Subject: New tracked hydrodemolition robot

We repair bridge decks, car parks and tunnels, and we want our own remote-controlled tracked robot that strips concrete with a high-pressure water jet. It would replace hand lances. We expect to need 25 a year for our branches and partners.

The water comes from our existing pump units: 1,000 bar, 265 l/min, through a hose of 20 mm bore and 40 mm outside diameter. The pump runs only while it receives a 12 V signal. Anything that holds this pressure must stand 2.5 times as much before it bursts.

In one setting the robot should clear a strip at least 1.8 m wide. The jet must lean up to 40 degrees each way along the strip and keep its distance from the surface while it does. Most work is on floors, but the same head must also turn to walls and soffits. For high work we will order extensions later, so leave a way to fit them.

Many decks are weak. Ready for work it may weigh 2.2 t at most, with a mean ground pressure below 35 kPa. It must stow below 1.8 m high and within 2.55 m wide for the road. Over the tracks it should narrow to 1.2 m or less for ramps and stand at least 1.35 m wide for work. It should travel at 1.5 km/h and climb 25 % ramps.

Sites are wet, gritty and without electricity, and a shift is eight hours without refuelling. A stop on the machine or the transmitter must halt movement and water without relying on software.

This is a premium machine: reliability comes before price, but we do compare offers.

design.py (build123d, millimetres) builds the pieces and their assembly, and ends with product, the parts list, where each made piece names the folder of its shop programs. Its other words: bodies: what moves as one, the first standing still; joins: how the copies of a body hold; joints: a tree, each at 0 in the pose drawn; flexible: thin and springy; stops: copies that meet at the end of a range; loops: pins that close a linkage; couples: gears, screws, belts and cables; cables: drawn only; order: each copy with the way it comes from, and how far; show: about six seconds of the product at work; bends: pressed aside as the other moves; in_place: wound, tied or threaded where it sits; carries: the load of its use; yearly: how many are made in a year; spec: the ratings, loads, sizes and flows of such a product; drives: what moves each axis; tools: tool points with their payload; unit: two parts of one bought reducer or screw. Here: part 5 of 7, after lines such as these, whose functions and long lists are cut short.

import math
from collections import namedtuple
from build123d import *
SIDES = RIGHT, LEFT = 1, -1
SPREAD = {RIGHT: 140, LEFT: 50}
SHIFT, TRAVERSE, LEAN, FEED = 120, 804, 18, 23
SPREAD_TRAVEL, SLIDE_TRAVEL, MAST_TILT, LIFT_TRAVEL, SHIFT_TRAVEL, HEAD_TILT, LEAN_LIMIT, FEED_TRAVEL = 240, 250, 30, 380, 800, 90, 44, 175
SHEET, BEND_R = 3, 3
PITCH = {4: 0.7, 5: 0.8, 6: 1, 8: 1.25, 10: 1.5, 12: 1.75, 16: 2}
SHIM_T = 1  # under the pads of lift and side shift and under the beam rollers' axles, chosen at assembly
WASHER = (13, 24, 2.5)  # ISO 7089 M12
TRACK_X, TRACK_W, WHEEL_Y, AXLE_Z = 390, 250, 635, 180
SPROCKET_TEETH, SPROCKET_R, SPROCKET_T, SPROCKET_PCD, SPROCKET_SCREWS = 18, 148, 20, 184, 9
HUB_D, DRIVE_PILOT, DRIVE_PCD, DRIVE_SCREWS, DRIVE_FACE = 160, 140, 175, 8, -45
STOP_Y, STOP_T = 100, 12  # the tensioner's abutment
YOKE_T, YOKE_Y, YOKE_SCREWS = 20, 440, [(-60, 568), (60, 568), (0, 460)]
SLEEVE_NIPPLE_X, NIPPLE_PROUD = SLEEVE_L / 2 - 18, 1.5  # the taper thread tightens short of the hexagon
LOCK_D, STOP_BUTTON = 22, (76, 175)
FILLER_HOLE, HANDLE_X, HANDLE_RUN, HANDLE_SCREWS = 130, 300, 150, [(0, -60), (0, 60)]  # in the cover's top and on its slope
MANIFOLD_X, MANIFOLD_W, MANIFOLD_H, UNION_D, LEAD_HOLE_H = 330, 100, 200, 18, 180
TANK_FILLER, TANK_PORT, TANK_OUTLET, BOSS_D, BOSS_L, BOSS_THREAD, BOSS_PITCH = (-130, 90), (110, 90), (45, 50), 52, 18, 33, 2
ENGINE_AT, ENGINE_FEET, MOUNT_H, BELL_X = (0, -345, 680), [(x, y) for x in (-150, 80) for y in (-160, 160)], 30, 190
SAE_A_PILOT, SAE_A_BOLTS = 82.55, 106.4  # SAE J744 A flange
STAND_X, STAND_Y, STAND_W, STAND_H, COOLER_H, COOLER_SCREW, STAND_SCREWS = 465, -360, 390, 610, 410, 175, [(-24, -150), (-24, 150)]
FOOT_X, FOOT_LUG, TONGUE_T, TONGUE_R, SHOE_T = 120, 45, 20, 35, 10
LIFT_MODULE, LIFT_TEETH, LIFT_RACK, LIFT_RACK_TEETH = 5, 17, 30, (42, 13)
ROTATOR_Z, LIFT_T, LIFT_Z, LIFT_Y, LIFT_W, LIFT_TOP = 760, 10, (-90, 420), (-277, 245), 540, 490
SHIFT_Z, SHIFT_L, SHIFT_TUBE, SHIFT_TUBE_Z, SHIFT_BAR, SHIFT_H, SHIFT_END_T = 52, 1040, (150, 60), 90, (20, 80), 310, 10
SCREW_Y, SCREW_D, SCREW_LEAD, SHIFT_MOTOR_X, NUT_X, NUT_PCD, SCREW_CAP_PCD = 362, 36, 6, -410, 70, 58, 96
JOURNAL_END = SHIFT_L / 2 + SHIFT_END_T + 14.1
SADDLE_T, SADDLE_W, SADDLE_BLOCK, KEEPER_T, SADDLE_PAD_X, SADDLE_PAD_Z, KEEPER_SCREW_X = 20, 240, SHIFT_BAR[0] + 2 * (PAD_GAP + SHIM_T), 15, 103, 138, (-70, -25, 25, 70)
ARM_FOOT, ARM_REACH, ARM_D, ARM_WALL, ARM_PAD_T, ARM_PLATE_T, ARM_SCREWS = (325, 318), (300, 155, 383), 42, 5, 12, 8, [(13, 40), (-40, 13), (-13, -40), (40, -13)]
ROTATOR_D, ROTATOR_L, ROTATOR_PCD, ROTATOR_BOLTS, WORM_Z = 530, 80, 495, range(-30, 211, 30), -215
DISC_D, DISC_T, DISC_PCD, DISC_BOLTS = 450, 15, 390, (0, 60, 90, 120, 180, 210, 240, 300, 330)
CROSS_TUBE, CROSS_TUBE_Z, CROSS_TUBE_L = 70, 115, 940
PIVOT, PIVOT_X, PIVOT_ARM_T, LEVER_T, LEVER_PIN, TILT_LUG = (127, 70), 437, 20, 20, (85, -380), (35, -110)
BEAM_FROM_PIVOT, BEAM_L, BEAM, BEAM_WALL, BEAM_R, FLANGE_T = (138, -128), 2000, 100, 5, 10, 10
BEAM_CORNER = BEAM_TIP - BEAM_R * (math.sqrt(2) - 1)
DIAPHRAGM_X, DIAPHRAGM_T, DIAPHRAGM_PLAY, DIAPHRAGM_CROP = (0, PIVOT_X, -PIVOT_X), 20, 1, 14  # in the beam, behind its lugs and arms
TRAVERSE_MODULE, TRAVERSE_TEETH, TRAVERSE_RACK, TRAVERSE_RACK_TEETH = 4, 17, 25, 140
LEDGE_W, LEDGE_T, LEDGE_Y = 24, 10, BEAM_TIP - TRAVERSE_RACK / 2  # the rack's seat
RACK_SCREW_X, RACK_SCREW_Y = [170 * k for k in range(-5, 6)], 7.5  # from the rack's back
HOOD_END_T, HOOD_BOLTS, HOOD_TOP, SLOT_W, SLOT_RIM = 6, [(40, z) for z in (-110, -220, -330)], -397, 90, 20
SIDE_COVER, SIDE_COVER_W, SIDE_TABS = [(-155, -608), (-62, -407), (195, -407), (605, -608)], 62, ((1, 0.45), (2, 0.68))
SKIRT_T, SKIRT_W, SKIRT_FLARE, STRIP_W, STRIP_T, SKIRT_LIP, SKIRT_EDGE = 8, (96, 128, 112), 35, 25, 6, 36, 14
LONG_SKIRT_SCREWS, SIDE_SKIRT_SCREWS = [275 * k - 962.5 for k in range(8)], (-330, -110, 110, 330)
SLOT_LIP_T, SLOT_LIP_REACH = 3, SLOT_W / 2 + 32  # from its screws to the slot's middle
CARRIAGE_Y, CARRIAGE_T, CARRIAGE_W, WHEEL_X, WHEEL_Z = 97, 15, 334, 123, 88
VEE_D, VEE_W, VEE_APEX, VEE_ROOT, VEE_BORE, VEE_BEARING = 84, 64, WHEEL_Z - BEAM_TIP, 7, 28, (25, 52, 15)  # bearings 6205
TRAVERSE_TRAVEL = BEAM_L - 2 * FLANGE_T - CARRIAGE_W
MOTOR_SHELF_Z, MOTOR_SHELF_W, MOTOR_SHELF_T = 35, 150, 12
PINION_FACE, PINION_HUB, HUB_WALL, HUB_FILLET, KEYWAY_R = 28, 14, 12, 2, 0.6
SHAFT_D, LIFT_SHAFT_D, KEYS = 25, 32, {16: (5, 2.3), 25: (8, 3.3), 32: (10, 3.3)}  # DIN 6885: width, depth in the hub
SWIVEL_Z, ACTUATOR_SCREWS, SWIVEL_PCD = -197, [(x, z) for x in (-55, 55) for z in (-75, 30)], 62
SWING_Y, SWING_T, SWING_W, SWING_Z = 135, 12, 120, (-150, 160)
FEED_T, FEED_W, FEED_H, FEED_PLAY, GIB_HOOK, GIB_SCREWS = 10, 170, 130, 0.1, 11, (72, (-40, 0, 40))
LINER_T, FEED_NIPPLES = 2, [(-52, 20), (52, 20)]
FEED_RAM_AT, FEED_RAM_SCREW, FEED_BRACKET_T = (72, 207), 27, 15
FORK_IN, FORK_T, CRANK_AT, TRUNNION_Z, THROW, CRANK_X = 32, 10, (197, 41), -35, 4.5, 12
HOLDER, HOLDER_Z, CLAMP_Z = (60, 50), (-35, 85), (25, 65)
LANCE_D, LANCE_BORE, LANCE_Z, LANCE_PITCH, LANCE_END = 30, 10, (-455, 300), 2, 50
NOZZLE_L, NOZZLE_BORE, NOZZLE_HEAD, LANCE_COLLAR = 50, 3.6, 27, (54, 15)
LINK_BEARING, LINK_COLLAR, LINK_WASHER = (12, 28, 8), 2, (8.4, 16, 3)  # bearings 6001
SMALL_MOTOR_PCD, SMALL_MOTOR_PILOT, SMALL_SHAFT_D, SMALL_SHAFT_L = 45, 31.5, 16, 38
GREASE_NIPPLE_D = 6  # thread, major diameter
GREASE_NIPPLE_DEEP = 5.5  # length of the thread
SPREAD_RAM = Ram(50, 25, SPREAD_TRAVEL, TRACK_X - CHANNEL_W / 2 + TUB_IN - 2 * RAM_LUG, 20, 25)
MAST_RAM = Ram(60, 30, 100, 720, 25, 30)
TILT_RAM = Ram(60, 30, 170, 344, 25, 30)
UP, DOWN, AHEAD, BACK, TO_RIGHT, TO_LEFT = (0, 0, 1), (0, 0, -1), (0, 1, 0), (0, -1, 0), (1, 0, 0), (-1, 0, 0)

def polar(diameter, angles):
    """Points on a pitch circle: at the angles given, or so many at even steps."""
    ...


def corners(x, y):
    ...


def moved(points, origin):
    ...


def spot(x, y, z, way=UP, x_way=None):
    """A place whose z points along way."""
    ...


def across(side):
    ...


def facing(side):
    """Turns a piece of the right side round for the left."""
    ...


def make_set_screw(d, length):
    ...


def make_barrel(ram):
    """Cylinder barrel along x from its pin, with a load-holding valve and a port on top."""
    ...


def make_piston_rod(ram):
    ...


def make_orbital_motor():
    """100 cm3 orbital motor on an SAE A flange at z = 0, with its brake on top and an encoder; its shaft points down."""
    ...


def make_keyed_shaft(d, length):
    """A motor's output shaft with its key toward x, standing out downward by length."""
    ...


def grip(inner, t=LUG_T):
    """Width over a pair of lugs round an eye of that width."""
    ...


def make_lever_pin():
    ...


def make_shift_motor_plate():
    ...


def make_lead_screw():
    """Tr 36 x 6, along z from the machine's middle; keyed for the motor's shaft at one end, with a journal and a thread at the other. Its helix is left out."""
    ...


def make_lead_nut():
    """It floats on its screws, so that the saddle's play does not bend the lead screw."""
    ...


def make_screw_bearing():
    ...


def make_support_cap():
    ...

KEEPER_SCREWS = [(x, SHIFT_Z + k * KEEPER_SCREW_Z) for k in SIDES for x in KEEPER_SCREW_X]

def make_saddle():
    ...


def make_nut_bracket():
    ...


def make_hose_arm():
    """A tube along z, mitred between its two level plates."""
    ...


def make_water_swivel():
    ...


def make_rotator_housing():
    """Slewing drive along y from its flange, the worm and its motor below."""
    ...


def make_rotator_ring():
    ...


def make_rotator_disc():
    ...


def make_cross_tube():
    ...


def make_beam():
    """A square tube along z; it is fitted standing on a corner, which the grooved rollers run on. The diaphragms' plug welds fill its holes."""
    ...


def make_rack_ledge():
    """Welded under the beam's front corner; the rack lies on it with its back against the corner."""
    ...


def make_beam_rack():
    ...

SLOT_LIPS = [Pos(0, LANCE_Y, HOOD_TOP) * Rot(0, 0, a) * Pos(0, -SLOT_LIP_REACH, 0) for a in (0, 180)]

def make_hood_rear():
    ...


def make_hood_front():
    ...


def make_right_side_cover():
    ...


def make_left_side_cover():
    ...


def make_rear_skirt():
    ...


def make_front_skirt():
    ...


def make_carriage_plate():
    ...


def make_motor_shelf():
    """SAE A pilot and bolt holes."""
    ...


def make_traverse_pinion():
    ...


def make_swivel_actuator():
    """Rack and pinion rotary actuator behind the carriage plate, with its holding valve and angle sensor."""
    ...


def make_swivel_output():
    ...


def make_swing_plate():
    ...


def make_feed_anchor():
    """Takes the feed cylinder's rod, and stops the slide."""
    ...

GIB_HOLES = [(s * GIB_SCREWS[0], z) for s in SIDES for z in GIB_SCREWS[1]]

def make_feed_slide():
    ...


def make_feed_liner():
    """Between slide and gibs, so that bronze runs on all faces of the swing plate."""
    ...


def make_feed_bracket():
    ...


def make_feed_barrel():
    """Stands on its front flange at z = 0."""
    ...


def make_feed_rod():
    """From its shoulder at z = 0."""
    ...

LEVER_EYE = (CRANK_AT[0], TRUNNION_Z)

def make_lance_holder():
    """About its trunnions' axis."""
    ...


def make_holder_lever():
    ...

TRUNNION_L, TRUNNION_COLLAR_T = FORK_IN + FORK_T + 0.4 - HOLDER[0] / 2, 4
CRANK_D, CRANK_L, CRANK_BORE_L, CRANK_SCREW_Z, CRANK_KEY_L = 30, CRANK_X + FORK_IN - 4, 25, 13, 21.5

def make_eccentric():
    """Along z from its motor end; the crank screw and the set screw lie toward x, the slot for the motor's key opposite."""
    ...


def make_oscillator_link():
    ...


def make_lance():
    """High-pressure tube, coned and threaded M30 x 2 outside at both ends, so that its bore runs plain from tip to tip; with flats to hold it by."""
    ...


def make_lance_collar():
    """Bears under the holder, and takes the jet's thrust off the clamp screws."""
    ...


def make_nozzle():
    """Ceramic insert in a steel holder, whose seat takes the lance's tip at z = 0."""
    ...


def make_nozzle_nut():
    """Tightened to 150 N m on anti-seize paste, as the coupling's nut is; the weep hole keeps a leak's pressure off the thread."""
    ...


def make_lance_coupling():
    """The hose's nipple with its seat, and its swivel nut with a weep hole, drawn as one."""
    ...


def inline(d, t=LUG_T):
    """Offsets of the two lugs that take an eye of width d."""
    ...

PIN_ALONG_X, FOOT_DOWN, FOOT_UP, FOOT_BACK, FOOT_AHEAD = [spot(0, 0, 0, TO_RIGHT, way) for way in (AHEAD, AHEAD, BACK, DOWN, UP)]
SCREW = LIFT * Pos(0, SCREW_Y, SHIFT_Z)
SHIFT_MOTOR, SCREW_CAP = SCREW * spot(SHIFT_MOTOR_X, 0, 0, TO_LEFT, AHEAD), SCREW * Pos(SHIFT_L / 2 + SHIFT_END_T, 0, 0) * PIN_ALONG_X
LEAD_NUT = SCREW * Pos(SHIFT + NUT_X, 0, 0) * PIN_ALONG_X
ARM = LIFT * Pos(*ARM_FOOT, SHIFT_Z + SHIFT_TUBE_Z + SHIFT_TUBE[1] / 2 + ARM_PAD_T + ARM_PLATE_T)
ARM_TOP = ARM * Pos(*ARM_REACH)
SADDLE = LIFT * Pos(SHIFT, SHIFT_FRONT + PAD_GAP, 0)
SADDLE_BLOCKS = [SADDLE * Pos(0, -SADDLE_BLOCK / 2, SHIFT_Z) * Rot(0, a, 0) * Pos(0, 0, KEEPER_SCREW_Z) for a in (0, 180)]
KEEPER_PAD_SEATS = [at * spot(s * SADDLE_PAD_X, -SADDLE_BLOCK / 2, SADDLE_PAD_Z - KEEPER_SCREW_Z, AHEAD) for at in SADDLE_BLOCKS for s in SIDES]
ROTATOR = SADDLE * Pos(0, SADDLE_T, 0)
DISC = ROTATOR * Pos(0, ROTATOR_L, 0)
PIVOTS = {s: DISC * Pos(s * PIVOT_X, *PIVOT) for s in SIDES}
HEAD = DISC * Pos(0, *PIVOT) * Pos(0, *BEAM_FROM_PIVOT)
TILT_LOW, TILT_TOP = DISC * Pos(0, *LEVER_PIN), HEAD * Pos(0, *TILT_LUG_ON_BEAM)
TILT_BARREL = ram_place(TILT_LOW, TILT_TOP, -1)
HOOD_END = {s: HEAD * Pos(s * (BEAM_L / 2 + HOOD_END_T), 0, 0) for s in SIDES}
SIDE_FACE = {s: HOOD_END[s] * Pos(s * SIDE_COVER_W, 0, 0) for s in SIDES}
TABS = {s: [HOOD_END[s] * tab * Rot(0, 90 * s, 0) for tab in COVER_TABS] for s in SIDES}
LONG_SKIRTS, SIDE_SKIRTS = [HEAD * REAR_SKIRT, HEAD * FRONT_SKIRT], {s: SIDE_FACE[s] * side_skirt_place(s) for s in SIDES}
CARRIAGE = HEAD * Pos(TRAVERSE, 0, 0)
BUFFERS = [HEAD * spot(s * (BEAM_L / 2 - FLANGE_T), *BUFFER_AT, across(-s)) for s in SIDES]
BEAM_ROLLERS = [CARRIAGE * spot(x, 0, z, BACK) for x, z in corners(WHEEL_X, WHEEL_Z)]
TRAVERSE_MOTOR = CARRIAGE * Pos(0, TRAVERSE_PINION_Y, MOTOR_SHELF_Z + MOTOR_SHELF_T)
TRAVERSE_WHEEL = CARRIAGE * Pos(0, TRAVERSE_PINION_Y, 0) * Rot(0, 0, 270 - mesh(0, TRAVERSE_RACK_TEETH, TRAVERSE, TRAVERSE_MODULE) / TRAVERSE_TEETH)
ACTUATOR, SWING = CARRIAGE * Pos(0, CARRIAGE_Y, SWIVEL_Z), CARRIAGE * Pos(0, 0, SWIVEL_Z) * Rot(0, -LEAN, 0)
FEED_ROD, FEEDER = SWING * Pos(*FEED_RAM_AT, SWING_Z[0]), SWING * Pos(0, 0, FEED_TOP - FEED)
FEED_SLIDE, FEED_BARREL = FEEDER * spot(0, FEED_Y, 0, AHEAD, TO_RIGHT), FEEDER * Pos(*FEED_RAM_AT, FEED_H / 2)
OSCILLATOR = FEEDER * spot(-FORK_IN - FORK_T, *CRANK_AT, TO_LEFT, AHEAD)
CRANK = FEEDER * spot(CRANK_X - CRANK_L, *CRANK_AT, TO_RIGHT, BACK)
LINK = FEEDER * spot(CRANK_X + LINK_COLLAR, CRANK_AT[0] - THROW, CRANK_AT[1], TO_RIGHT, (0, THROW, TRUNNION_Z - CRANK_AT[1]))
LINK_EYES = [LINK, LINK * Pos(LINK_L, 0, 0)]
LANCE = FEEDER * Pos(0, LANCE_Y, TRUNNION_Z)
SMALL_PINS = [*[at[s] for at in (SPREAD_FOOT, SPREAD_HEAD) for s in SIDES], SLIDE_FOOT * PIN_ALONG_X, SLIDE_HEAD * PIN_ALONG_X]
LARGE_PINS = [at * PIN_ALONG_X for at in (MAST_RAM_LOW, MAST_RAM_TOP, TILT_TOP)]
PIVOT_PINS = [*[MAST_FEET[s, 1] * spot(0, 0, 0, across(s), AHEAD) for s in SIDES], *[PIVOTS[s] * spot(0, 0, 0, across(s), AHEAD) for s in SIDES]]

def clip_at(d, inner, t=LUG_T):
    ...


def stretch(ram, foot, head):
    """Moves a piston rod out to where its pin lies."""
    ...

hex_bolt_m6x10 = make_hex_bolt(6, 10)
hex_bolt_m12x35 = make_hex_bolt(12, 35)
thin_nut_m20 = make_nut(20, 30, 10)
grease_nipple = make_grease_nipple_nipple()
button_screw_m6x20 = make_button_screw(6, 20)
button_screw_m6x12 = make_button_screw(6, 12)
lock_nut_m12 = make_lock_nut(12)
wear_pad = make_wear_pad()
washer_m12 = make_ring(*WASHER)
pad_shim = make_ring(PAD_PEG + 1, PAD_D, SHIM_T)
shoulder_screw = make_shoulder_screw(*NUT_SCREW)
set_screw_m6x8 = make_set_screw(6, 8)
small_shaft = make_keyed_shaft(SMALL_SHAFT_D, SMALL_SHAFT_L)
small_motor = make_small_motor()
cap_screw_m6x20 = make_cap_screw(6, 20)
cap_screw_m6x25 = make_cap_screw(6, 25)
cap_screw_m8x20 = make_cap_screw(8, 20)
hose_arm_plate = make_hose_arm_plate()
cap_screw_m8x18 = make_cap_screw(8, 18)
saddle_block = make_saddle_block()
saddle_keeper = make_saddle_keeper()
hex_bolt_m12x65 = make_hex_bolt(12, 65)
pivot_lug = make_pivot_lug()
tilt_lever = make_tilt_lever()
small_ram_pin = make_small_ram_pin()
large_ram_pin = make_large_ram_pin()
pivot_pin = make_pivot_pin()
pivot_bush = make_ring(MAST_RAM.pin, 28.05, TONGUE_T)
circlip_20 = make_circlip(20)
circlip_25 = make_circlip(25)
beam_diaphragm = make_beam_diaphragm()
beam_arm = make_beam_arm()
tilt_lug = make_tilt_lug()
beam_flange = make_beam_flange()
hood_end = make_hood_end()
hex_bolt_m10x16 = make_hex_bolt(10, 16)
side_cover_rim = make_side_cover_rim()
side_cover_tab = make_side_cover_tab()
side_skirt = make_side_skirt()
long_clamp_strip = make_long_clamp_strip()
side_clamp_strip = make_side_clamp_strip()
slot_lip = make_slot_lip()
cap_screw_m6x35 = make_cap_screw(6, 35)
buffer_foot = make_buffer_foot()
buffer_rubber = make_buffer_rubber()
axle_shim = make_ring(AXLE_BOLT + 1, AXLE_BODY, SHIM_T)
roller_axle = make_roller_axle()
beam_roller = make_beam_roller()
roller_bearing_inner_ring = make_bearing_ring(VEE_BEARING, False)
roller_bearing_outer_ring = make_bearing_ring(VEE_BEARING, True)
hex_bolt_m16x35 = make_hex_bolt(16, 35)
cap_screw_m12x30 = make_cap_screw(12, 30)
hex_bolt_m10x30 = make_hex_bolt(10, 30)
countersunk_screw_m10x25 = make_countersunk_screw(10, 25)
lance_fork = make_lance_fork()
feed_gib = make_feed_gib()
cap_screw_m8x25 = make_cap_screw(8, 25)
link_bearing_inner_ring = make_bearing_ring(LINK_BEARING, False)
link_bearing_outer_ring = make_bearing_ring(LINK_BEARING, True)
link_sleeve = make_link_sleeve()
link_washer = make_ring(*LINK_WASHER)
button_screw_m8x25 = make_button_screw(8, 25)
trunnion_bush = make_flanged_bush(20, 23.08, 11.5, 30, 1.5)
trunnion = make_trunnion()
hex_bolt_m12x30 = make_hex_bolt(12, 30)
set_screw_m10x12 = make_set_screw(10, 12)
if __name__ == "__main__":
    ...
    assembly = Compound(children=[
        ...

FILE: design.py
        SHIFT_MOTOR * make_shift_motor_plate(),  # Shift motor plate-1
        SHIFT_MOTOR * small_motor,  # Shift motor-1
        SHIFT_MOTOR * small_shaft,  # Shift motor shaft-1
        *[at * spot(x, y, -LIFT_T, DOWN) * cap_screw_m6x20 for at in (SHIFT_MOTOR, OSCILLATOR) for x, y in polar(SMALL_MOTOR_PCD, 3)],  # Motor screw, thread lock
        SCREW * FOOT_BACK * make_lead_screw(),  # Lead screw-1
        SHIFT_MOTOR * spot(SCREW_D / 2, 0, -28, TO_RIGHT) * set_screw_m6x8,  # Shaft set screw, thread lock-1
        LEAD_NUT * make_lead_nut(),  # Lead nut-1
        *[LEAD_NUT * Pos(x, y, 0) * shoulder_screw for x, y in polar(NUT_PCD, 4)],  # Lead nut screw, thread lock
        SCREW_CAP * make_screw_bearing(),  # Screw end support-1

        SCREW * PIN_ALONG_X * Pos(0, 0, JOURNAL_END) * thin_nut_m20,  # Journal nut, thread lock-1
        SCREW_CAP * make_support_cap(),  # Support cap-1
        *[SCREW_CAP * Pos(x, y, 11) * cap_screw_m8x20 for x, y in polar(SCREW_CAP_PCD, range(45, 360, 90))],  # Support screw
        *[at * hose_arm_plate for at in (ARM * Pos(0, 0, -ARM_PLATE_T), ARM_TOP)],  # Hose arm plate
        ARM * spot(0, 0, 0, ARM_REACH, (*ARM_REACH[:2], -math.hypot(*ARM_REACH[:2]) ** 2 / ARM_REACH[2])) * make_hose_arm(),  # Hose arm-1
        *[ARM * Pos(x, y, 0) * cap_screw_m8x18 for x, y in ARM_SCREWS],  # Arm screw
        ARM_TOP * Pos(0, 0, ARM_PLATE_T) * make_water_swivel(),  # Water swivel-1
        *[ARM_TOP * spot(x, y, 0, DOWN) * cap_screw_m8x20 for x, y in ARM_SCREWS],  # Swivel screw
        SADDLE * make_saddle(),  # Saddle-1
        LEAD_NUT * make_nut_bracket(),  # Nut bracket-1
        *[at * saddle_block for at in SADDLE_BLOCKS],  # Saddle block
        *[at * Pos(0, -SADDLE_BLOCK / 2, 0) * saddle_keeper for at in SADDLE_BLOCKS],  # Saddle keeper
        *[SADDLE * spot(x, 0, SHIFT_Z + z, BACK) * wear_pad for x, z in corners(SADDLE_PAD_X, SADDLE_PAD_Z)],  # Wear pad
        *[at * spot(s * SADDLE_PAD_X, 0, -SADDLE_BLOCK / 2, DOWN) * wear_pad for at in SADDLE_BLOCKS for s in SIDES],  # Wear pad
        *[at * Pos(0, 0, 2 * SHIM_T) * wear_pad for at in KEEPER_PAD_SEATS],  # Wear pad
        *[at * Pos(0, 0, z) * pad_shim for z in (0, SHIM_T) for at in KEEPER_PAD_SEATS],  # Pad shim
        *[SADDLE * spot(x, -SADDLE_BLOCK - KEEPER_T, z, BACK) * hex_bolt_m12x65 for x, z in KEEPER_SCREWS],  # Saddle screw, thread lock
        # Rotator and head tilt
        ROTATOR * make_rotator_housing(),  # Rotator housing-1
        ROTATOR * make_rotator_ring(),  # Rotator ring-1
        *[ROTATOR * spot(x, 20, z, AHEAD) * hex_bolt_m16x35 for x, z in polar(ROTATOR_PCD, ROTATOR_BOLTS)],  # Rotator bolt, thread lock
        DISC * make_rotator_disc(),  # Rotator disc-1
        DISC * Pos(0, DISC_T + CROSS_TUBE / 2, CROSS_TUBE_Z) * PIN_ALONG_X * make_cross_tube(),  # Cross tube-1
        *[PIVOTS[s] * Pos(x, 0, 0) * pivot_lug for s in SIDES for x in inline(PIVOT_ARM_T)],  # Pivot lug
        *[TILT_LOW * Pos(x, 0, 0) * tilt_lever for x in inline(TILT_RAM.eye, LEVER_T)],  # Tilt lever
        *[DISC * spot(x, DISC_T, z, AHEAD) * hex_bolt_m12x35 for x, z in polar(DISC_PCD, DISC_BOLTS)],  # Disc bolt, thread lock
        TILT_BARREL * make_barrel(TILT_RAM),  # Tilt cylinder barrel-1
        TILT_BARREL * stretch(TILT_RAM, TILT_LOW, TILT_TOP) * make_piston_rod(TILT_RAM),  # Tilt cylinder rod-1
        *[at * Pos(0, 0, grip(SPREAD_RAM.eye) / 2) * small_ram_pin for at in SMALL_PINS],  # Small ram pin
        *[at * Pos(0, 0, grip(MAST_RAM.eye) / 2) * large_ram_pin for at in LARGE_PINS],  # Large ram pin
        TILT_LOW * PIN_ALONG_X * Pos(0, 0, grip(TILT_RAM.eye, LEVER_T) / 2) * make_lever_pin(),  # Lever pin-1
        *[at * Pos(0, 0, grip(TONGUE_T) / 2) * pivot_pin for at in PIVOT_PINS],  # Pivot pin
        *[at * Pos(0, 0, -TONGUE_T / 2) * pivot_bush for at in PIVOT_PINS],  # Pivot bush
        *[at * clip_at(20, SPREAD_RAM.eye) * circlip_20 for at in SMALL_PINS],  # Circlip 20
        *[at * clip_at(25, MAST_RAM.eye) * circlip_25 for at in LARGE_PINS],  # Circlip 25
        *[at * clip_at(25, TONGUE_T) * circlip_25 for at in PIVOT_PINS],  # Circlip 25
        TILT_LOW * PIN_ALONG_X * clip_at(25, TILT_RAM.eye, LEVER_T) * circlip_25,  # Circlip 25-8
        # Beam and hood
        HEAD * PIN_ALONG_X * Rot(0, 0, 45) * make_beam(),  # Beam-1
        *[HEAD * Pos(x, 0, -DIAPHRAGM_PLAY / math.sqrt(2)) * PIN_ALONG_X * Rot(0, 0, 45) * beam_diaphragm for x in DIAPHRAGM_X],  # Beam diaphragm
        *[PIVOTS[s] * beam_arm for s in SIDES],  # Beam arm
        *[TILT_TOP * Pos(x, 0, 0) * tilt_lug for x in inline(TILT_RAM.eye)],  # Tilt lug
        HEAD * spot(0, BEAM_CORNER, 0, AHEAD, TO_RIGHT) * make_beam_rack(),  # Beam rack-1
        HEAD * Pos(0, LEDGE_Y + LEDGE_W / 2, -TRAVERSE_RACK / 2 - LEDGE_T) * make_rack_ledge(),  # Rack ledge-1
        *[HEAD * Pos(x, BEAM_CORNER + RACK_SCREW_Y, TRAVERSE_RACK / 2) * cap_screw_m6x35 for x in RACK_SCREW_X],  # Rack screw, thread lock
        *[at * buffer_foot for at in BUFFERS],  # Buffer foot
        *[at * buffer_rubber for at in BUFFERS],  # Buffer rubber
        *[HEAD * Pos(s * (BEAM_L - FLANGE_T) / 2, 0, 0) * beam_flange for s in SIDES],  # Beam flange
        *[HOOD_END[s] * Pos(-s * HOOD_END_T / 2, 0, 0) * hood_end for s in SIDES],  # Hood end
        HEAD * make_hood_rear(),  # Hood rear-1
        HEAD * make_hood_front(),  # Hood front-1
        *[HOOD_END[s] * spot(0, y, z, across(s)) * hex_bolt_m10x16 for s in SIDES for y, z in HOOD_BOLTS],  # Hood bolt, thread lock
        *[HOOD_END[s] * Pos(s * SIDE_COVER_W / 2, 0, 0) * side_cover_rim for s in SIDES],  # Side cover rim
        SIDE_FACE[RIGHT] * make_right_side_cover(),  # Right side cover-1
        SIDE_FACE[LEFT] * make_left_side_cover(),  # Left side cover-1
        *[at * side_cover_tab for s in SIDES for at in TABS[s]],  # Side cover tab
        *[at * Pos(0, 0, SHEET) * hex_bolt_m6x10 for s in SIDES for at in TABS[s]],  # Side cover screw, thread lock
        LONG_SKIRTS[0] * make_rear_skirt(),  # Rear skirt-1
        LONG_SKIRTS[1] * make_front_skirt(),  # Front skirt-1
        *[SIDE_SKIRTS[s] * side_skirt for s in SIDES],  # Side skirt
        *[at * Pos(0, 0, -SHEET - SKIRT_T - STRIP_T) * long_clamp_strip for at in LONG_SKIRTS],  # Long clamp strip
        *[SIDE_SKIRTS[s] * Pos(0, 0, -SHEET - SKIRT_T - STRIP_T) * side_clamp_strip for s in SIDES],  # Side clamp strip
        *[at * Pos(x, 0, 0) * button_screw_m6x20 for at in LONG_SKIRTS for x in LONG_SKIRT_SCREWS],  # Skirt screw
        *[SIDE_SKIRTS[s] * Pos(x, 0, 0) * button_screw_m6x20 for s in SIDES for x in SIDE_SKIRT_SCREWS],  # Skirt screw
        *[HEAD * at * slot_lip for at in SLOT_LIPS],  # Slot lip
        *[HEAD * at * Pos(0, 0, -SHEET - SLOT_LIP_T - STRIP_T) * long_clamp_strip for at in SLOT_LIPS],  # Long clamp strip
        *[HEAD * at * Pos(x, 0, 0) * button_screw_m6x12 for at in SLOT_LIPS for x in LONG_SKIRT_SCREWS],  # Lip screw, thread lock
        # Lance carriage
        CARRIAGE * Pos(0, CARRIAGE_Y, 0) * make_carriage_plate(),  # Carriage plate-1
        TRAVERSE_MOTOR * Pos(0, 0, -MOTOR_SHELF_T) * make_motor_shelf(),  # Motor shelf-1
        *[at * Pos(0, 0, -CARRIAGE_Y) * axle_shim for at in BEAM_ROLLERS],  # Axle shim
        *[at * Pos(0, 0, SHIM_T - CARRIAGE_Y) * roller_axle for at in BEAM_ROLLERS],  # Roller axle
        *[at * beam_roller for at in BEAM_ROLLERS],  # Beam roller
        *[at * Pos(0, 0, z) * roller_bearing_inner_ring for at in BEAM_ROLLERS for z in (-VEE_W / 2, VEE_W / 2 - VEE_BEARING[2])],  # Roller bearing inner ring
        *[at * Pos(0, 0, z) * roller_bearing_outer_ring for at in BEAM_ROLLERS for z in (-VEE_W / 2, VEE_W / 2 - VEE_BEARING[2])],  # Roller bearing outer ring
        *[at * Pos(0, 0, VEE_W / 2 + 0.15) * circlip_25 for at in BEAM_ROLLERS],  # Circlip 25
        *[at * spot(0, 0, -CARRIAGE_Y - CARRIAGE_T, DOWN) * hex_bolt_m16x35 for at in BEAM_ROLLERS],  # Axle bolt, thread lock
        TRAVERSE_MOTOR * make_orbital_motor(),  # Traverse motor-1
        TRAVERSE_WHEEL * Pos(0, 0, MOTOR_SHELF_Z + MOTOR_SHELF_T) * make_keyed_shaft(SHAFT_D, MOTOR_SHELF_Z + MOTOR_SHELF_T + PINION_FACE / 2),  # Traverse motor shaft-1
        *[TRAVERSE_MOTOR * Pos(x, y, 14) * washer_m12 for x, y in polar(SAE_A_BOLTS, 2)],  # Motor washer
        *[TRAVERSE_MOTOR * Pos(x, y, 14 + WASHER[2]) * cap_screw_m12x30 for x, y in polar(SAE_A_BOLTS, 2)],  # Traverse motor screw, thread lock
        TRAVERSE_WHEEL * make_traverse_pinion(),  # Traverse pinion-1
        ACTUATOR * make_swivel_actuator(),  # Swivel actuator-1
        SWING * Pos(0, CARRIAGE_Y, 0) * make_swivel_output(),  # Swivel output-1
        *[ACTUATOR * spot(x, CARRIAGE_T, z, AHEAD) * hex_bolt_m10x30 for x, z in ACTUATOR_SCREWS],  # Actuator screw, thread lock
        # Lance unit
        SWING * Pos(0, SWING_Y, 0) * make_swing_plate(),  # Swing plate-1
        SWING * Pos(0, SWING_Y, SWING_Z[0]) * make_feed_anchor(),  # Feed anchor-1
        *[SWING * spot(x, SWING_Y + SWING_T, z, AHEAD) * countersunk_screw_m10x25 for x, z in polar(SWIVEL_PCD, range(45, 360, 90))],  # Swing screw, thread lock
        FEED_SLIDE * make_feed_slide(),  # Feed slide-1
        *[FEEDER * Pos(s * (FORK_IN + FORK_T / 2), 0, 0) * lance_fork for s in SIDES],  # Lance fork
        FEED_BARREL * make_feed_bracket(),  # Feed bracket-1
        FEED_SLIDE * Pos(0, 0, -LINER_T) * make_feed_liner(),  # Feed liner-1
        *[FEED_SLIDE * Pos(0, 0, -LINER_T) * facing(s) * feed_gib for s in SIDES],  # Feed gib
        *[FEED_SLIDE * Pos(x, y, FEED_T + NIPPLE_PROUD) * grease_nipple for x, y in FEED_NIPPLES],  # Grease nipple
        *[FEED_SLIDE * Pos(x, y, FEED_T) * cap_screw_m6x25 for x, y in GIB_HOLES],  # Gib screw, thread lock
        FEED_BARREL * make_feed_barrel(),  # Feed cylinder barrel-1
        FEED_ROD * make_feed_rod(),  # Feed cylinder rod-1
        *[FEED_BARREL * Pos(x, y, 10) * cap_screw_m8x25 for x, y in polar(2 * FEED_RAM_SCREW, (90, 270))],  # Feed screw, thread lock
        FEED_ROD * spot(0, 0, -SWING_T, DOWN) * lock_nut_m12,  # Feed rod nut-1
        OSCILLATOR * small_motor,  # Oscillator motor-1
        OSCILLATOR * small_shaft,  # Oscillator motor shaft-1
        CRANK * make_eccentric(),  # Eccentric-1
        CRANK * spot(SMALL_SHAFT_D / 2 + 6, 0, CRANK_SCREW_Z, TO_RIGHT) * make_set_screw(6, 6),  # Eccentric set screw, thread lock-1
        LINK * make_oscillator_link(),  # Oscillator link-1
        *[at * link_bearing_inner_ring for at in LINK_EYES],  # Link bearing inner ring
        *[at * link_bearing_outer_ring for at in LINK_EYES],  # Link bearing outer ring
        *[at * Rot(180, 0, 0) * link_sleeve for at in LINK_EYES],  # Link sleeve
        *[at * Pos(0, 0, LINK_BEARING[2]) * link_washer for at in LINK_EYES],  # Link washer
        *[at * Pos(0, 0, LINK_BEARING[2] + LINK_WASHER[2]) * button_screw_m8x25 for at in LINK_EYES],  # Link screw, thread lock
        LANCE * make_lance_holder(),  # Lance holder-1
        FEEDER * Pos(CRANK_X - FORK_T / 2, *LEVER_EYE) * FOOT_AHEAD * make_holder_lever(),  # Holder lever-1
        *[LANCE * spot(s * FORK_IN, 0, 0, across(-s)) * trunnion_bush for s in SIDES],  # Trunnion bush
        *[LANCE * spot(s * (HOLDER[0] / 2 + TRUNNION_L), 0, 0, across(s)) * trunnion for s in SIDES],  # Trunnion
        *[LANCE * spot(s * (HOLDER[0] / 2 + TRUNNION_L + TRUNNION_COLLAR_T), 0, 0, across(s)) * hex_bolt_m12x30 for s in SIDES],  # Trunnion bolt, thread lock
        LANCE * make_lance(),  # Lance-1
        LANCE * Pos(0, 0, HOLDER_Z[0] - LANCE_COLLAR[1]) * make_lance_collar(),  # Lance collar-1
        *[LANCE * spot(0, LANCE_D / 2 + 12, z, AHEAD) * set_screw_m10x12 for z in CLAMP_Z],  # Lance clamp screw, thread lock
        LANCE * Pos(0, 0, LANCE_Z[0]) * make_nozzle(),  # Nozzle-1
        LANCE * Pos(0, 0, LANCE_Z[0]) * make_nozzle_nut(),  # Nozzle nut-1
        LANCE * Pos(0, 0, LANCE_Z[1]) * make_lance_coupling(),  # Lance coupling-1
    ])


# The product
S235, S355, WEAR_STEEL, ALLOY_STEEL, STAINLESS = "mild steel S235", "structural steel S355", "wear steel 450 HB", "alloy steel 42CrMo4", "stainless steel 304"
LANCE_STEEL = "stainless steel 316"  # cold-drawn high-pressure tube that yields at 690, named by its annealed grade
C45, ALUMINIUM = "steel C45", "aluminium 5052-H32"
BRONZE, ACETAL, RUBBER, FOAM, FR4 = "phosphor bronze", "acetal (POM)", "rubber EPDM", "foam", "FR4"
CREAM, RED, DARK, BLACK, LIGHT_GREY, MID_GREY = "#d8d6c3 paint", "#b3262b paint", "#35373b paint", "black paint", "#c4c7c9 paint", "#6b6c66 paint"
SLATE, ZINC_GREY, ZINC, BARE, BLACK_PLASTIC, BLACK_RUBBER = "#565b63 paint", "#93958f paint", "zinc steel", "stainless steel", "black plastic", "black rubber"
HAND, DOOR_NAMES = {RIGHT: "right", LEFT: "left"}, ["rear door", "right door", "left door"]

# Bought units that come in several parts
TRAVEL_DRIVE_UNIT = "travel drive: piston motor 18 cm3, planetary gearbox 37:1, 2000 Nm at 200 bar, spring-applied brake 70 N m, pulse encoder"
TRACK_ROLLER_UNIT = "track roller for mini excavators, sealed and oiled for life"
IDLER_UNIT = "front idler 254 mm with slide blocks, sealed and oiled for life"
SPREAD_CYLINDER_UNIT = "hydraulic cylinder 50/25 x 240, eye ends for 20 mm pins, 180 bar, holding valve, stroke sensor"
HINGE_UNIT = "surface hinge 50 x 42, die-cast, black"
LOCK_UNIT = "quarter-turn cam lock 22 mm with wing knob and detent"
STOP_BUTTON_UNIT = "emergency stop mushroom switch, 22 mm, IP67, two NC contacts 12 V 10 A"
BLUE_BEACON_UNIT = "flashing beacon 12 V 6 W, blue, M12 stud"
AMBER_BEACON_UNIT = "flashing beacon 12 V 6 W, amber, M12 stud, 2-pole plug"
MOUNT_UNIT = "oil-proof engine mount 50 x 30, M10 stud and tapped hole, 1400 N"
ENGINE_UNIT = "diesel engine 18 kW, 3 cylinders, water-cooled, with starter 12 V 1.2 kW, alternator 40 A, lagged silencer, air cleaner, sump drain cock and SAE A pump drive"
SLIDE_CYLINDER_UNIT = "hydraulic cylinder 40/25 x 250, eye ends for 20 mm pins, 180 bar, holding valve, stroke sensor"
MAST_CYLINDER_UNIT = "hydraulic cylinder 60/30 x 100, 720 closed, eye ends for 25 mm pins, 180 bar, holding valve, stroke sensor"
GUIDE_ROLLER_UNIT = "cam follower KRE 52 PP with eccentric collar 24, stud M20 x 1.5"
LIFT_GEARBOX_UNIT = "worm gearbox 30:1 with orbital motor 50 cm3, 500 Nm at the output, 32 mm keyed shaft, spring-applied brake 40 N m, multi-turn absolute encoder"
SMALL_MOTOR_UNIT = "orbital motor 32 cm3, 40 Nm at 100 bar, 1500 rpm, 16 mm keyed shaft, pulse encoder"
SHIFT_MOTOR_UNIT = "orbital motor 32 cm3, 40 Nm at 100 bar, 1500 rpm, 16 mm keyed shaft, multi-turn absolute encoder"
LEAD_SCREW_UNIT = "trapezoidal lead screw Tr 36 x 6, ends machined, with bronze flange nut, its wipers and its grease nipple"
ROTATOR_UNIT = "slewing drive 17 inch: ball race, self-locking worm gearbox 102:1, orbital motor 100 cm3, 6000 Nm, absolute encoder"
TILT_CYLINDER_UNIT = "hydraulic cylinder 60/30 x 170, eye ends for 25 mm pins, 180 bar, holding valve, stroke sensor"
TRAVERSE_MOTOR_UNIT = "orbital motor 100 cm3, SAE A flange, 190 Nm at 140 bar, 600 rpm, 25 mm keyed shaft, spring-applied brake 200 N m, multi-turn absolute encoder"
SWIVEL_ACTUATOR_UNIT = "hydraulic rotary actuator 90 degrees, 400 Nm at 180 bar, holding valve, absolute angle encoder"
FEED_CYLINDER_UNIT = "hydraulic cylinder 25/16 x 175, front flange, rod end M12, 180 bar, holding valve, stroke sensor"
BUFFER_UNIT = "rubber stop buffer 30 x 20 on a steel foot, stud M8 x 10"


def made(material, finish, *names):
    return {name: {"folder": name.lower().replace(" ", "_"), "material": material, "finish": finish} for name in names}


def standard(size, *names):
    return {name: {"bought": size} for name in names}


def thread(male, d, start, end, pitch=None):
    return {"male": male, "d": d, "pitch": pitch or PITCH[d], "from": start, "to": end}


def tapped(d, z0, z1, points):
    return [thread(False, d, (x, y, z0), (x, y, z1)) for x, y in points]


def each(name, *numbers):
    """Copies of a piece: from 1 to the number given, or from the first number to the second."""
    return [f"{name}-{k}" for k in range(numbers[0] if numbers[1:] else 1, numbers[-1] + 1)]


def joined(kind, piece, *others):
    return [[piece, other, kind] for other in others]


def put(way, travel, *copies):
    return {"put": copies, "from": way, "travel": travel}


def group(name, *steps):
    return {"group": name, "steps": steps}


def point(place, *offset):
    return [round(v, 3) for v in (place * Pos(*offset or (0, 0, 0))).position]


def heading(place, way):
    return [round(v, 6) for v in (place * Pos(*way)).position - place.position]


def joint(name, kind, on, moves, place, way, span=None, **more):
    return {"name": name, "type": kind, "on": on, "moves": moves, "at": point(place), "axis": heading(place, way), **({"range": span} if span else {}), **more}


def end_stops(name, span, *between):
    return [{"joint": name, "at": end, "between": between} for end in span]


def drive(name, by, rated, peak, speed, **more):
    return {"joint": name, "by": by, "rated": rated, "peak": peak, "speed": speed, "brake": True, **more}


def scenes(*moves):
    pose = {name: 0 for seconds, move in moves for name in move}
    return [{"move": (pose := {**pose, **move}), "seconds": seconds} for seconds, move in moves]


SPREAD_SPAN = {s: [-SPREAD[s], SPREAD_TRAVEL - SPREAD[s]] for s in SIDES}
SHIFT_SPAN, TRAVERSE_SPAN = [k * SHIFT_TRAVEL / 2 - SHIFT for k in (-1, 1)], [k * TRAVERSE_TRAVEL / 2 - TRAVERSE for k in (-1, 1)]
SLIDE_SPAN, LIFT_SPAN, FEED_SPAN = [0, SLIDE_TRAVEL], [0, LIFT_TRAVEL], [-FEED, FEED_TRAVEL - FEED]
WATER_BAR, JET_NEWTONS, NOZZLE_TIP = 1000, 2000, LANCE_Z[0] - NOZZLE_L
LIFT_RATIO, TRAVERSE_RATIO = 360 / (math.pi * LIFT_MODULE * LIFT_TEETH), 360 / (math.pi * TRAVERSE_MODULE * TRAVERSE_TEETH)
HOSE, GREY_HOSE, LEAD, YELLOW_LEAD, RED_LEAD, WIRE_ROPE = "black rubber", "#77787a rubber", "black plastic", "#c9b21e plastic", "red plastic", "stainless steel"


def run(d, finish, leaves, arrives, *way):
    """A hose or lead through points; a name among them is the body that the next points move with."""
    bodies, points = [], []
    for item in way:
        if isinstance(item, str):
            body = item
        else:
            bodies.append(body)
            points.append(Vector(item))
    legs = [b - a for a, b in zip(points, points[1:])]
    headings = [leaves, *[tuple((a.normalized() * b.length + b.normalized() * a.length).normalized()) for a, b in zip(legs, legs[1:])], arrives]
    return {"d": d, "finish": finish, "through": [[body, tuple(at), toward] for body, at, toward in zip(bodies, points, headings)]}


product = {
    "name": "Tracked hydrodemolition robot",
    "yearly": 25,
    "pieces": {
        **made(S235, DARK, "Centre frame", "Frame nose", "Frame tail", "Outrigger", "Right track channel", "Left track channel", "Track hatch", "Tail flange", "Tail pipe",
            "Tank back", "Tank front", "Tank foot", "Tank spacer", "Tank boss", "Manifold plate", "Lift front", "Lift cover side", "Hose saddle", "Hose saddle end",
            "Hose arm plate"),
        **made(S355, DARK, "Frame sleeve", "Frame cross plate", "Frame top rail", "Pad bearer", "Ram lug", "Roller rail", "Track end plate", "Drive ring", "Drive gusset",
            "Tensioner stop", "Spread tube", "Idler yoke", "Slide way", "Slide cap", "Mast slide", "Slide lug", "Mast rest", "Right lift cheek", "Left lift cheek",
            "Lift back", "Follower boss", "Shift tube", "Hose arm pad", "Shift bar", "Shift end", "Shift motor plate", "Hose arm", "Saddle", "Nut bracket", "Saddle block",
            "Saddle keeper", "Rotator disc", "Cross tube", "Pivot lug", "Tilt lever", "Lashing lug", "Idler guide", "Stop lug"),
        **made(S235, CREAM, "Deck", "Bulkhead", "Cabinet floor", "Rear wall", "Rear apron", "Corner facet", "Rear door", "Right corner door", "Left corner door"),
        **made(S235, ZINC_GREY, "Battery box", "Battery box lid", "Hood end", "Hood rear", "Hood front", "Side cover rim", "Right side cover", "Left side cover",
            "Side cover tab", "Long clamp strip", "Side clamp strip"),
        **made(WEAR_STEEL, DARK, "Sprocket"),
        **made(S235, RED, "Roof"),
        **made(ALUMINIUM, RED, "Engine cover", "Right cover side", "Left cover side"),
        **made(FOAM, BLACK_RUBBER, "Rear door seal", "Corner door seal"),
        **made(S235, BLACK, "Grille", "Cooler stand", "Beacon plate"),
        **made(FR4, "green", "Relay board"),
        **made(S355, ZINC_GREY, "Mast lug", "Mast post", "Mast shoe", "Mast tongue", "Mast spigot", "Mast rung", "Mast joint rung", "Mast sleeve", "Mast bridge",
            "Mast top post", "Mast tie", "Stop tie", "Lift stop", "Lift rest", "Rack seat", "Beam flange"),
        **made(C45, ZINC_GREY, "Mast rack", "Mast top rack"),  # teeth induction hardened
        **made(C45, "steel", "Beam rack"),  # teeth induction hardened
        **made(ACETAL, "white plastic", "Wear pad", "Side pad"),
        **made(ALLOY_STEEL, "steel", "Lift pinion", "Traverse pinion"),
        **made(S235, LIGHT_GREY, "Lift cover"),
        **made(ALLOY_STEEL, ZINC, "Small ram pin", "Large ram pin", "Lever pin", "Pivot pin", "Roller axle"),
        **made(S355, SLATE, "Beam", "Beam arm", "Tilt lug", "Rack ledge"),
        **made(RUBBER, BLACK_RUBBER, "Rear skirt", "Front skirt", "Side skirt", "Slot lip"),
        **made(STAINLESS, BARE, "Carriage plate", "Motor shelf", "Beam roller", "Swing plate", "Feed anchor", "Feed slide", "Lance fork", "Feed bracket",
            "Eccentric", "Oscillator link", "Link sleeve", "Lance holder", "Holder lever", "Trunnion"),
        **made(BRONZE, "bronze", "Feed gib", "Feed liner"),
        **made(LANCE_STEEL, BARE, "Lance"),
        **made(S355, SLATE, "Beam diaphragm"),
        **standard("BEARING 6001", "Link bearing inner ring", "Link bearing outer ring"),  # stainless, sealed both sides (2RS), C3 play
        **standard("BEARING 6205", "Roller bearing inner ring", "Roller bearing outer ring"),  # stainless, sealed both sides (2RS), C3 play
        **standard("CLINCH M6", "Clinch nut"),
        **standard("ISO4017 M6x10 A2", "Battery box screw, thread lock", "Hatch screw, thread lock", "Side cover screw, thread lock"),
        **standard("ISO4017 M6x12 A2", "Battery screw, thread lock"),
        **standard("ISO4017 M6x20", "Tank tab screw"),
        **standard("ISO4017 M6x20 A2", "Cabinet floor screw"),
        **standard("ISO4017 M6x70 A2", "Hose clamp screw"),
        **standard("ISO4017 M8x12", "Cooler screw, thread lock"),
        **standard("ISO4017 M8x12 A2", "Bulkhead screw, thread lock", "Stand screw, thread lock", "Manifold screw, thread lock"),
        **standard("ISO4017 M8x20", "Tank foot screw"),
        **standard("ISO4017 M10x16 A2", "Hood bolt, thread lock"),
        **standard("ISO4017 M10x20", "Engine screw, thread lock"),
        **standard("ISO4017 M10x30", "Stop screw, thread lock"),
        **standard("ISO4017 M10x30 A2", "Actuator screw, thread lock"),
        **standard("ISO4017 M10x40", "Roller screw, thread lock"),
        **standard("ISO4017 M12x25 A2", "Deck bolt, thread lock"),
        **standard("ISO4017 M12x30 A2", "Trunnion bolt, thread lock"),
        **standard("ISO4017 M12x35", "Yoke screw, thread lock", "Disc bolt, thread lock"),
        **standard("ISO4017 M12x65", "Saddle screw, thread lock"),
        **standard("ISO4017 M12x70", "Way bolt"),
        **standard("ISO4017 M12x140", "Mast bolt"),
        **standard("ISO4017 M16x35", "Axle bolt, thread lock", "Rotator bolt, thread lock"),

        **standard("ISO4026 M6x6 A2", "Eccentric set screw, thread lock"),
        **standard("ISO4026 M6x8 A2", "Shaft set screw, thread lock"),
        **standard("ISO4026 M8x12", "Pinion set screw, thread lock"),
        **standard("ISO4026 M10x12 A2", "Lance clamp screw, thread lock"),
        **standard("ISO4032 M20x1.5", "Guide roller nut"),
        **standard("ISO4035 M20x1.5", "Tensioner nut", "Journal nut, thread lock"),
        **standard("ISO4762 M4x8", "Board screw, thread lock"),
        **standard("ISO4762 M6x20 A2", "Motor screw, thread lock"),
        **standard("ISO4762 M6x25 A2", "Gib screw, thread lock"),
        **standard("ISO4762 M6x35", "Rack screw, thread lock"),
        **standard("ISO4762 M8x16", "Valve screw"),
        **standard("ISO4762 M8x18", "Arm screw"),
        **standard("ISO4762 M8x20", "Support screw", "Swivel screw", "Seat screw, thread lock"),
        **standard("ISO4762 M8x25 A2", "Feed screw, thread lock"),
        **standard("ISO4762 M10x20", "Gearbox screw"),
        **standard("ISO4762 M10x30", "Drive screw, thread lock", "Pump screw, thread lock"),
        **standard("ISO4762 M10x35", "Sprocket screw, thread lock"),
        **standard("ISO4762 M12x30 A2", "Traverse motor screw, thread lock"),
        **standard("ISO7089 M12", "Mast washer"),
        **standard("ISO7089 M12 stainless", "Motor washer"),
        **standard("ISO7380 M6x10 A2", "Battery lid screw, thread lock", "Roof screw, thread lock", "Grille screw, thread lock", "Keeper screw, thread lock"),
        **standard("ISO7380 M6x12 A2", "Tail screw", "Lip screw, thread lock"),
        **standard("ISO7380 M6x16 A2", "Latch screw", "Cabinet screw, thread lock"),
        **standard("ISO7380 M6x20 A2", "Hinge screw", "Skirt screw"),
        **standard("ISO7380 M8x12 A2", "Lift cover screw, thread lock", "Handle screw, thread lock"),
        **standard("ISO7380 M8x25 A2", "Link screw, thread lock"),
        **standard("ISO7040 M6 stainless", "Hose clamp nut"),
        **standard("ISO7040 M12", "Mast nut"),
        **standard("ISO7040 M12 stainless", "Roof nut", "Feed rod nut"),
        **standard("ISO10642 M10x25 A2", "Swing screw, thread lock"),
        **standard("STANDOFF M4x12", "Standoff"),
        "Battery": {"bought": "starter battery 12 V 62 Ah with hold-down tray", "finish": BLACK_PLASTIC, "grams": 15500},
        "Travel motor": {"bought": TRAVEL_DRIVE_UNIT, "finish": DARK, "grams": 16000, "threads": tapped(10, DRIVE_FACE, -29, polar(DRIVE_PCD, DRIVE_SCREWS))},
        "Travel hub": {"bought": TRAVEL_DRIVE_UNIT, "finish": CREAM, "grams": 11000, "threads": tapped(10, -SPROCKET_T / 2, -26.8, polar(SPROCKET_PCD, SPROCKET_SCREWS))},
        "Roller shaft": {"bought": TRACK_ROLLER_UNIT, "finish": BLACK, "grams": 900},
        "Track roller": {"bought": TRACK_ROLLER_UNIT, "finish": BLACK, "grams": 2100},
        "Idler axle": {"bought": IDLER_UNIT, "finish": BLACK, "grams": 6800, "threads": tapped(12, -YOKE_T / 2, -YOKE_T / 2 - 20, moved(YOKE_SCREWS[:2], (0, -WHEEL_Y)))},
        "Idler": {"bought": IDLER_UNIT, "finish": BLACK, "grams": 11000},
        "Track tensioner": {"bought": "track tensioner: grease cylinder with recoil unit", "finish": BLACK, "grams": 8500,
            "threads": [thread(True, 20, (0, 0, 0), (0, -34, 0), 1.5), *tapped(12, -YOKE_T / 2, -YOKE_T / 2 - 20, moved(YOKE_SCREWS[2:], (0, -STOP_Y)))]},
        "Rubber track": {"bought": "rubber track belt 250 x 47 x 72 with steel cords and links", "finish": "black rubber", "material": "rubber", "grams": 62000},
        "Spread cylinder barrel": {"bought": SPREAD_CYLINDER_UNIT, "finish": BLACK, "grams": 4300},
        "Spread cylinder rod": {"bought": SPREAD_CYLINDER_UNIT, "finish": "chrome", "grams": 2100},
        "Hinge base": {"bought": HINGE_UNIT, "finish": BLACK, "grams": 70},
        "Hinge leaf": {"bought": HINGE_UNIT, "finish": BLACK, "grams": 55},
        "Lock body": {"bought": LOCK_UNIT, "finish": BLACK, "grams": 40, "threads": [thread(True, LOCK_D, (0, 0, 0), (0, 0, -11), 1.5)]},
        "Lock wing": {"bought": LOCK_UNIT, "finish": BLACK_PLASTIC, "grams": 30},
        "Lock nut": {"bought": "panel nut M22 x 1.5", "finish": "zinc steel", "grams": 8, "threads": [thread(False, LOCK_D, (0, 0, 0), (0, 0, 4), 1.5)]},
        "Lock cam": {"bought": LOCK_UNIT, "finish": "zinc steel", "grams": 25},
        "Stop button": {"bought": STOP_BUTTON_UNIT, "finish": "red plastic", "grams": 35, "threads": [thread(True, LOCK_D, (0, 0, 0), (0, 0, -11), 1.5)]},
        "Stop contacts": {"bought": STOP_BUTTON_UNIT, "finish": BLACK_PLASTIC, "grams": 30},
        "Cover latch": {"bought": "over-centre draw latch 220 mm with keeper, stainless", "finish": "stainless steel", "grams": 260},
        "Latch keeper": {"bought": "keeper for draw latch, stainless", "finish": "stainless steel", "grams": 45},
        "Cover handle": {"bought": "bow handle, 120 between its M8 threads, aluminium, black", "finish": BLACK, "grams": 130, "threads": tapped(8, 0, 13, HANDLE_SCREWS)},
        "Filler cover": {"bought": "blind grommet 130 x 3 with pull tab, EPDM", "finish": BLACK_RUBBER, "material": "rubber EPDM", "grams": 70},
        "Grease nipple": {"bought": "grease nipple M6, DIN 71412 A, straight", "finish": ZINC, "grams": 3.1, "threads": [thread(True, GREASE_NIPPLE_D, (0, 0, -GREASE_NIPPLE_DEEP), (0, 0, 0))]},
        "Blue beacon base": {"bought": BLUE_BEACON_UNIT, "finish": BLACK_PLASTIC, "grams": 160, "threads": [thread(True, 12, (0, 0, 0), (0, 0, -22))]},
        "Blue beacon lens": {"bought": BLUE_BEACON_UNIT, "finish": "#1f6fe0 plastic", "grams": 90},
        "Amber beacon base": {"bought": AMBER_BEACON_UNIT, "finish": BLACK_PLASTIC, "grams": 160, "threads": [thread(True, 12, (0, 0, 0), (0, 0, -22))]},
        "Amber beacon lens": {"bought": AMBER_BEACON_UNIT, "finish": "#f07818 plastic", "grams": 90},
        "Aerial": {"bought": "stub aerial 433 MHz, M12 stud", "finish": BLACK_PLASTIC, "grams": 90, "threads": [thread(True, 12, (0, 0, 0), (0, 0, -22))]},
        "Mount foot": {"bought": MOUNT_UNIT, "finish": "zinc steel", "grams": 55, "threads": [thread(True, 10, (0, 0, 0), (0, 0, -28))]},
        "Mount rubber": {"bought": MOUNT_UNIT, "finish": BLACK_RUBBER, "material": "rubber", "grams": 55},
        "Mount head": {"bought": MOUNT_UNIT, "finish": "zinc steel", "grams": 45, "threads": [thread(False, 10, (0, 0, 2.5), (0, 0, -7))]},
        "Engine": {"bought": ENGINE_UNIT, "finish": "#3d5a80 paint", "grams": 98000,
            "threads": [thread(False, 10, (BELL_X, y, z), (BELL_X - 20, y, z)) for y, z in polar(SAE_A_BOLTS, 2)]},
        "Engine fan": {"bought": ENGINE_UNIT, "finish": "white plastic", "grams": 500},
        "Silencer": {"bought": ENGINE_UNIT, "finish": "steel", "grams": 4500},
        "Silencer jacket": {"bought": ENGINE_UNIT, "finish": "stainless steel", "grams": 900},
        "Air cleaner": {"bought": ENGINE_UNIT, "finish": BLACK_PLASTIC, "grams": 1200},
        "Starter": {"bought": ENGINE_UNIT, "finish": BLACK, "grams": 3300},
        "Alternator": {"bought": ENGINE_UNIT, "finish": "aluminium", "grams": 3000},
        "Pump": {"bought": "load-sensing piston pump 18 cm3, 200 bar, SAE A flange, with dump valve 12 V 2 A", "finish": BLACK, "grams": 12000},
        "Filler neck": {"bought": "weld-in filler neck 50 mm with breather cap and dipstick", "finish": DARK, "material": S235, "grams": 350},
        "Return filter": {"bought": "return filter 10 micron, 60 l/min, M33 x 2 with O-ring, with down pipe and blockage switch", "finish": BLACK, "grams": 900,
            "threads": [thread(True, BOSS_THREAD, (0, 0, 0), (0, 0, -16), BOSS_PITCH)]},
        "Fuel sender": {"bought": "fuel level sender with return port, M33 x 2 with O-ring", "finish": BLACK_PLASTIC, "grams": 200,
            "threads": [thread(True, BOSS_THREAD, (0, 0, 0), (0, 0, -16), BOSS_PITCH)]},
        "Suction elbow": {"bought": "adjustable suction elbow DN25 with strainer, M33 x 2 with O-ring", "finish": "zinc steel", "grams": 480,
            "threads": [thread(True, BOSS_THREAD, (0, 0, 0), (0, 0, -16), BOSS_PITCH)]},
        "Fuel outlet": {"bought": "fuel outlet with strainer, M33 x 2 with O-ring", "finish": "zinc steel", "grams": 260,
            "threads": [thread(True, BOSS_THREAD, (0, 0, 0), (0, 0, -16), BOSS_PITCH)]},
        "Drain plug": {"bought": "hexagon plug ISO 6149-4 M33 x 2 with O-ring", "finish": "zinc steel", "grams": 240,
            "threads": [thread(True, BOSS_THREAD, (0, 0, 0), (0, 0, -16), BOSS_PITCH)]},
        "Oil cooler": {"bought": "oil cooler 6 kW with fan 12 V 90 W", "finish": BLACK, "grams": 9500, "threads": tapped(8, 0, -14, corners(COOLER_SCREW, COOLER_SCREW))},
        "Radiator": {"bought": "radiator 380 x 380 with fan ring, filled", "finish": BLACK, "grams": 9000, "threads": tapped(8, 0, -14, corners(COOLER_SCREW, COOLER_SCREW))},
        "Valve bank": {"bought": "load-sensing proportional valve bank, inlet with relief and 7 sections with port reliefs, 60 l/min, 200 bar, CAN drivers 12 V 1.5 A each",
            "finish": "zinc steel", "grams": 17000},
        "Bulkhead union": {"bought": "hydraulic bulkhead union 12L, M18 x 1.5", "finish": "zinc steel", "grams": 90,
            "threads": [thread(True, UNION_D, (0, 0, 0), (0, 0, -24), 1.5)]},
        "Union nut": {"bought": "bulkhead lock nut M18 x 1.5", "finish": "zinc steel", "grams": 12, "threads": [thread(False, UNION_D, (0, 0, 0), (0, 0, 6), 1.5)]},
        "Controller": {"bought": "mobile machine controller 12 V, IP67, 2 CAN buses, 24 inputs", "finish": "aluminium", "grams": 1600},
        "Radio receiver": {"bought": "radio remote receiver 12 V, IP67, CAN, two stop relays", "finish": "yellow plastic", "grams": 600},
        "Battery isolator": {"bought": "battery isolator switch 12 V 250 A with removable key and main fuse 40 A", "finish": BLACK_PLASTIC, "grams": 450},
        "Engine relay box": {"bought": "sealed relay and fuse box 12 V: two relays 70 A, fuses 30, 40 and 60 A", "finish": BLACK_PLASTIC, "grams": 420},
        "Loom grommet": {"bought": "grommet 50 x 3, EPDM", "finish": BLACK_RUBBER, "material": "rubber EPDM", "grams": 10},
        "Battery lead grommet": {"bought": "grommet 30 x 11, EPDM", "finish": BLACK_RUBBER, "material": "rubber EPDM", "grams": 8},
        "Hose grommet": {"bought": "grommet 70 x 8, EPDM", "finish": BLACK_RUBBER, "material": "rubber EPDM", "grams": 18},
        "Slide grommet": {"bought": "grommet 70 x 20, EPDM", "finish": BLACK_RUBBER, "material": "rubber EPDM", "grams": 27},
        "Earth lead grommet": {"bought": "grommet 50 x 8, EPDM", "finish": BLACK_RUBBER, "material": "rubber EPDM", "grams": 12},
        "Lead grommet": {"bought": "grommet 25 x 3, EPDM", "finish": BLACK_RUBBER, "material": "rubber EPDM", "grams": 4},
        "Slide cylinder barrel": {"bought": SLIDE_CYLINDER_UNIT, "finish": BLACK, "grams": 3300},
        "Slide cylinder rod": {"bought": SLIDE_CYLINDER_UNIT, "finish": "chrome", "grams": 1900},
        "Mast cylinder barrel": {"bought": MAST_CYLINDER_UNIT, "finish": BLACK, "grams": 7800},
        "Mast cylinder rod": {"bought": MAST_CYLINDER_UNIT, "finish": "chrome", "grams": 4400},
        "Pad shim": {"bought": "shim washer 15 x 30 x 1, stainless, stocked from 0.2 to 2 thick", "finish": "stainless steel", "material": STAINLESS, "grams": 4},
        "End switch": {"bought": "inductive proximity switch M12 x 1, range 4 mm, 12 V, IP69K", "finish": "stainless steel", "grams": 30,
            "threads": [thread(True, 12, (0, 0, 0), (0, 0, 36), 1)]},
        "Switch nut": {"bought": "switch lock nut M12 x 1", "finish": "stainless steel", "grams": 4, "threads": [thread(False, 12, (0, 0, 0), (0, 0, 4), 1)]},
        "Guide roller stud": {"bought": GUIDE_ROLLER_UNIT, "finish": "steel", "grams": 230, "threads": [thread(True, 20, (0, 0, -19.5), (0, 0, -40.5), 1.5)]},
        "Guide roller": {"bought": GUIDE_ROLLER_UNIT, "finish": "steel", "grams": 260},
        "Lift gearbox": {"bought": LIFT_GEARBOX_UNIT, "finish": BLACK, "grams": 19000},
        "Lift gearbox shaft": {"bought": LIFT_GEARBOX_UNIT, "finish": "steel", "grams": 900},
        "Shift motor": {"bought": SHIFT_MOTOR_UNIT, "finish": BLACK, "grams": 2100, "threads": tapped(6, 0, 12, polar(SMALL_MOTOR_PCD, 3))},
        "Shift motor shaft": {"bought": SHIFT_MOTOR_UNIT, "finish": "steel", "grams": 120},
        "Lead screw": {"bought": LEAD_SCREW_UNIT, "finish": "steel", "grams": 6300,
            "threads": [thread(False, 6, (0, SCREW_D / 2, SHIFT_MOTOR_X + 28), (0, SMALL_SHAFT_D / 2 + 2.3, SHIFT_MOTOR_X + 28)), thread(True, 20, (0, 0, JOURNAL_END), (0, 0, JOURNAL_END + 12), 1.5)]},
        "Lead nut": {"bought": LEAD_SCREW_UNIT, "finish": "bronze", "grams": 560},
        "Lead nut screw, thread lock": {"bought": "shoulder screw 8 x 12, M6, ISO 7379, 12.9", "finish": "blackened steel", "grams": 12, "threads": [thread(True, 6, (0, 0, 0), (0, 0, -11))]},
        "Hose clamp": {"bought": "hose clamp DIN 3015-1, group 5, 40 mm, aluminium", "finish": "aluminium", "grams": 190},
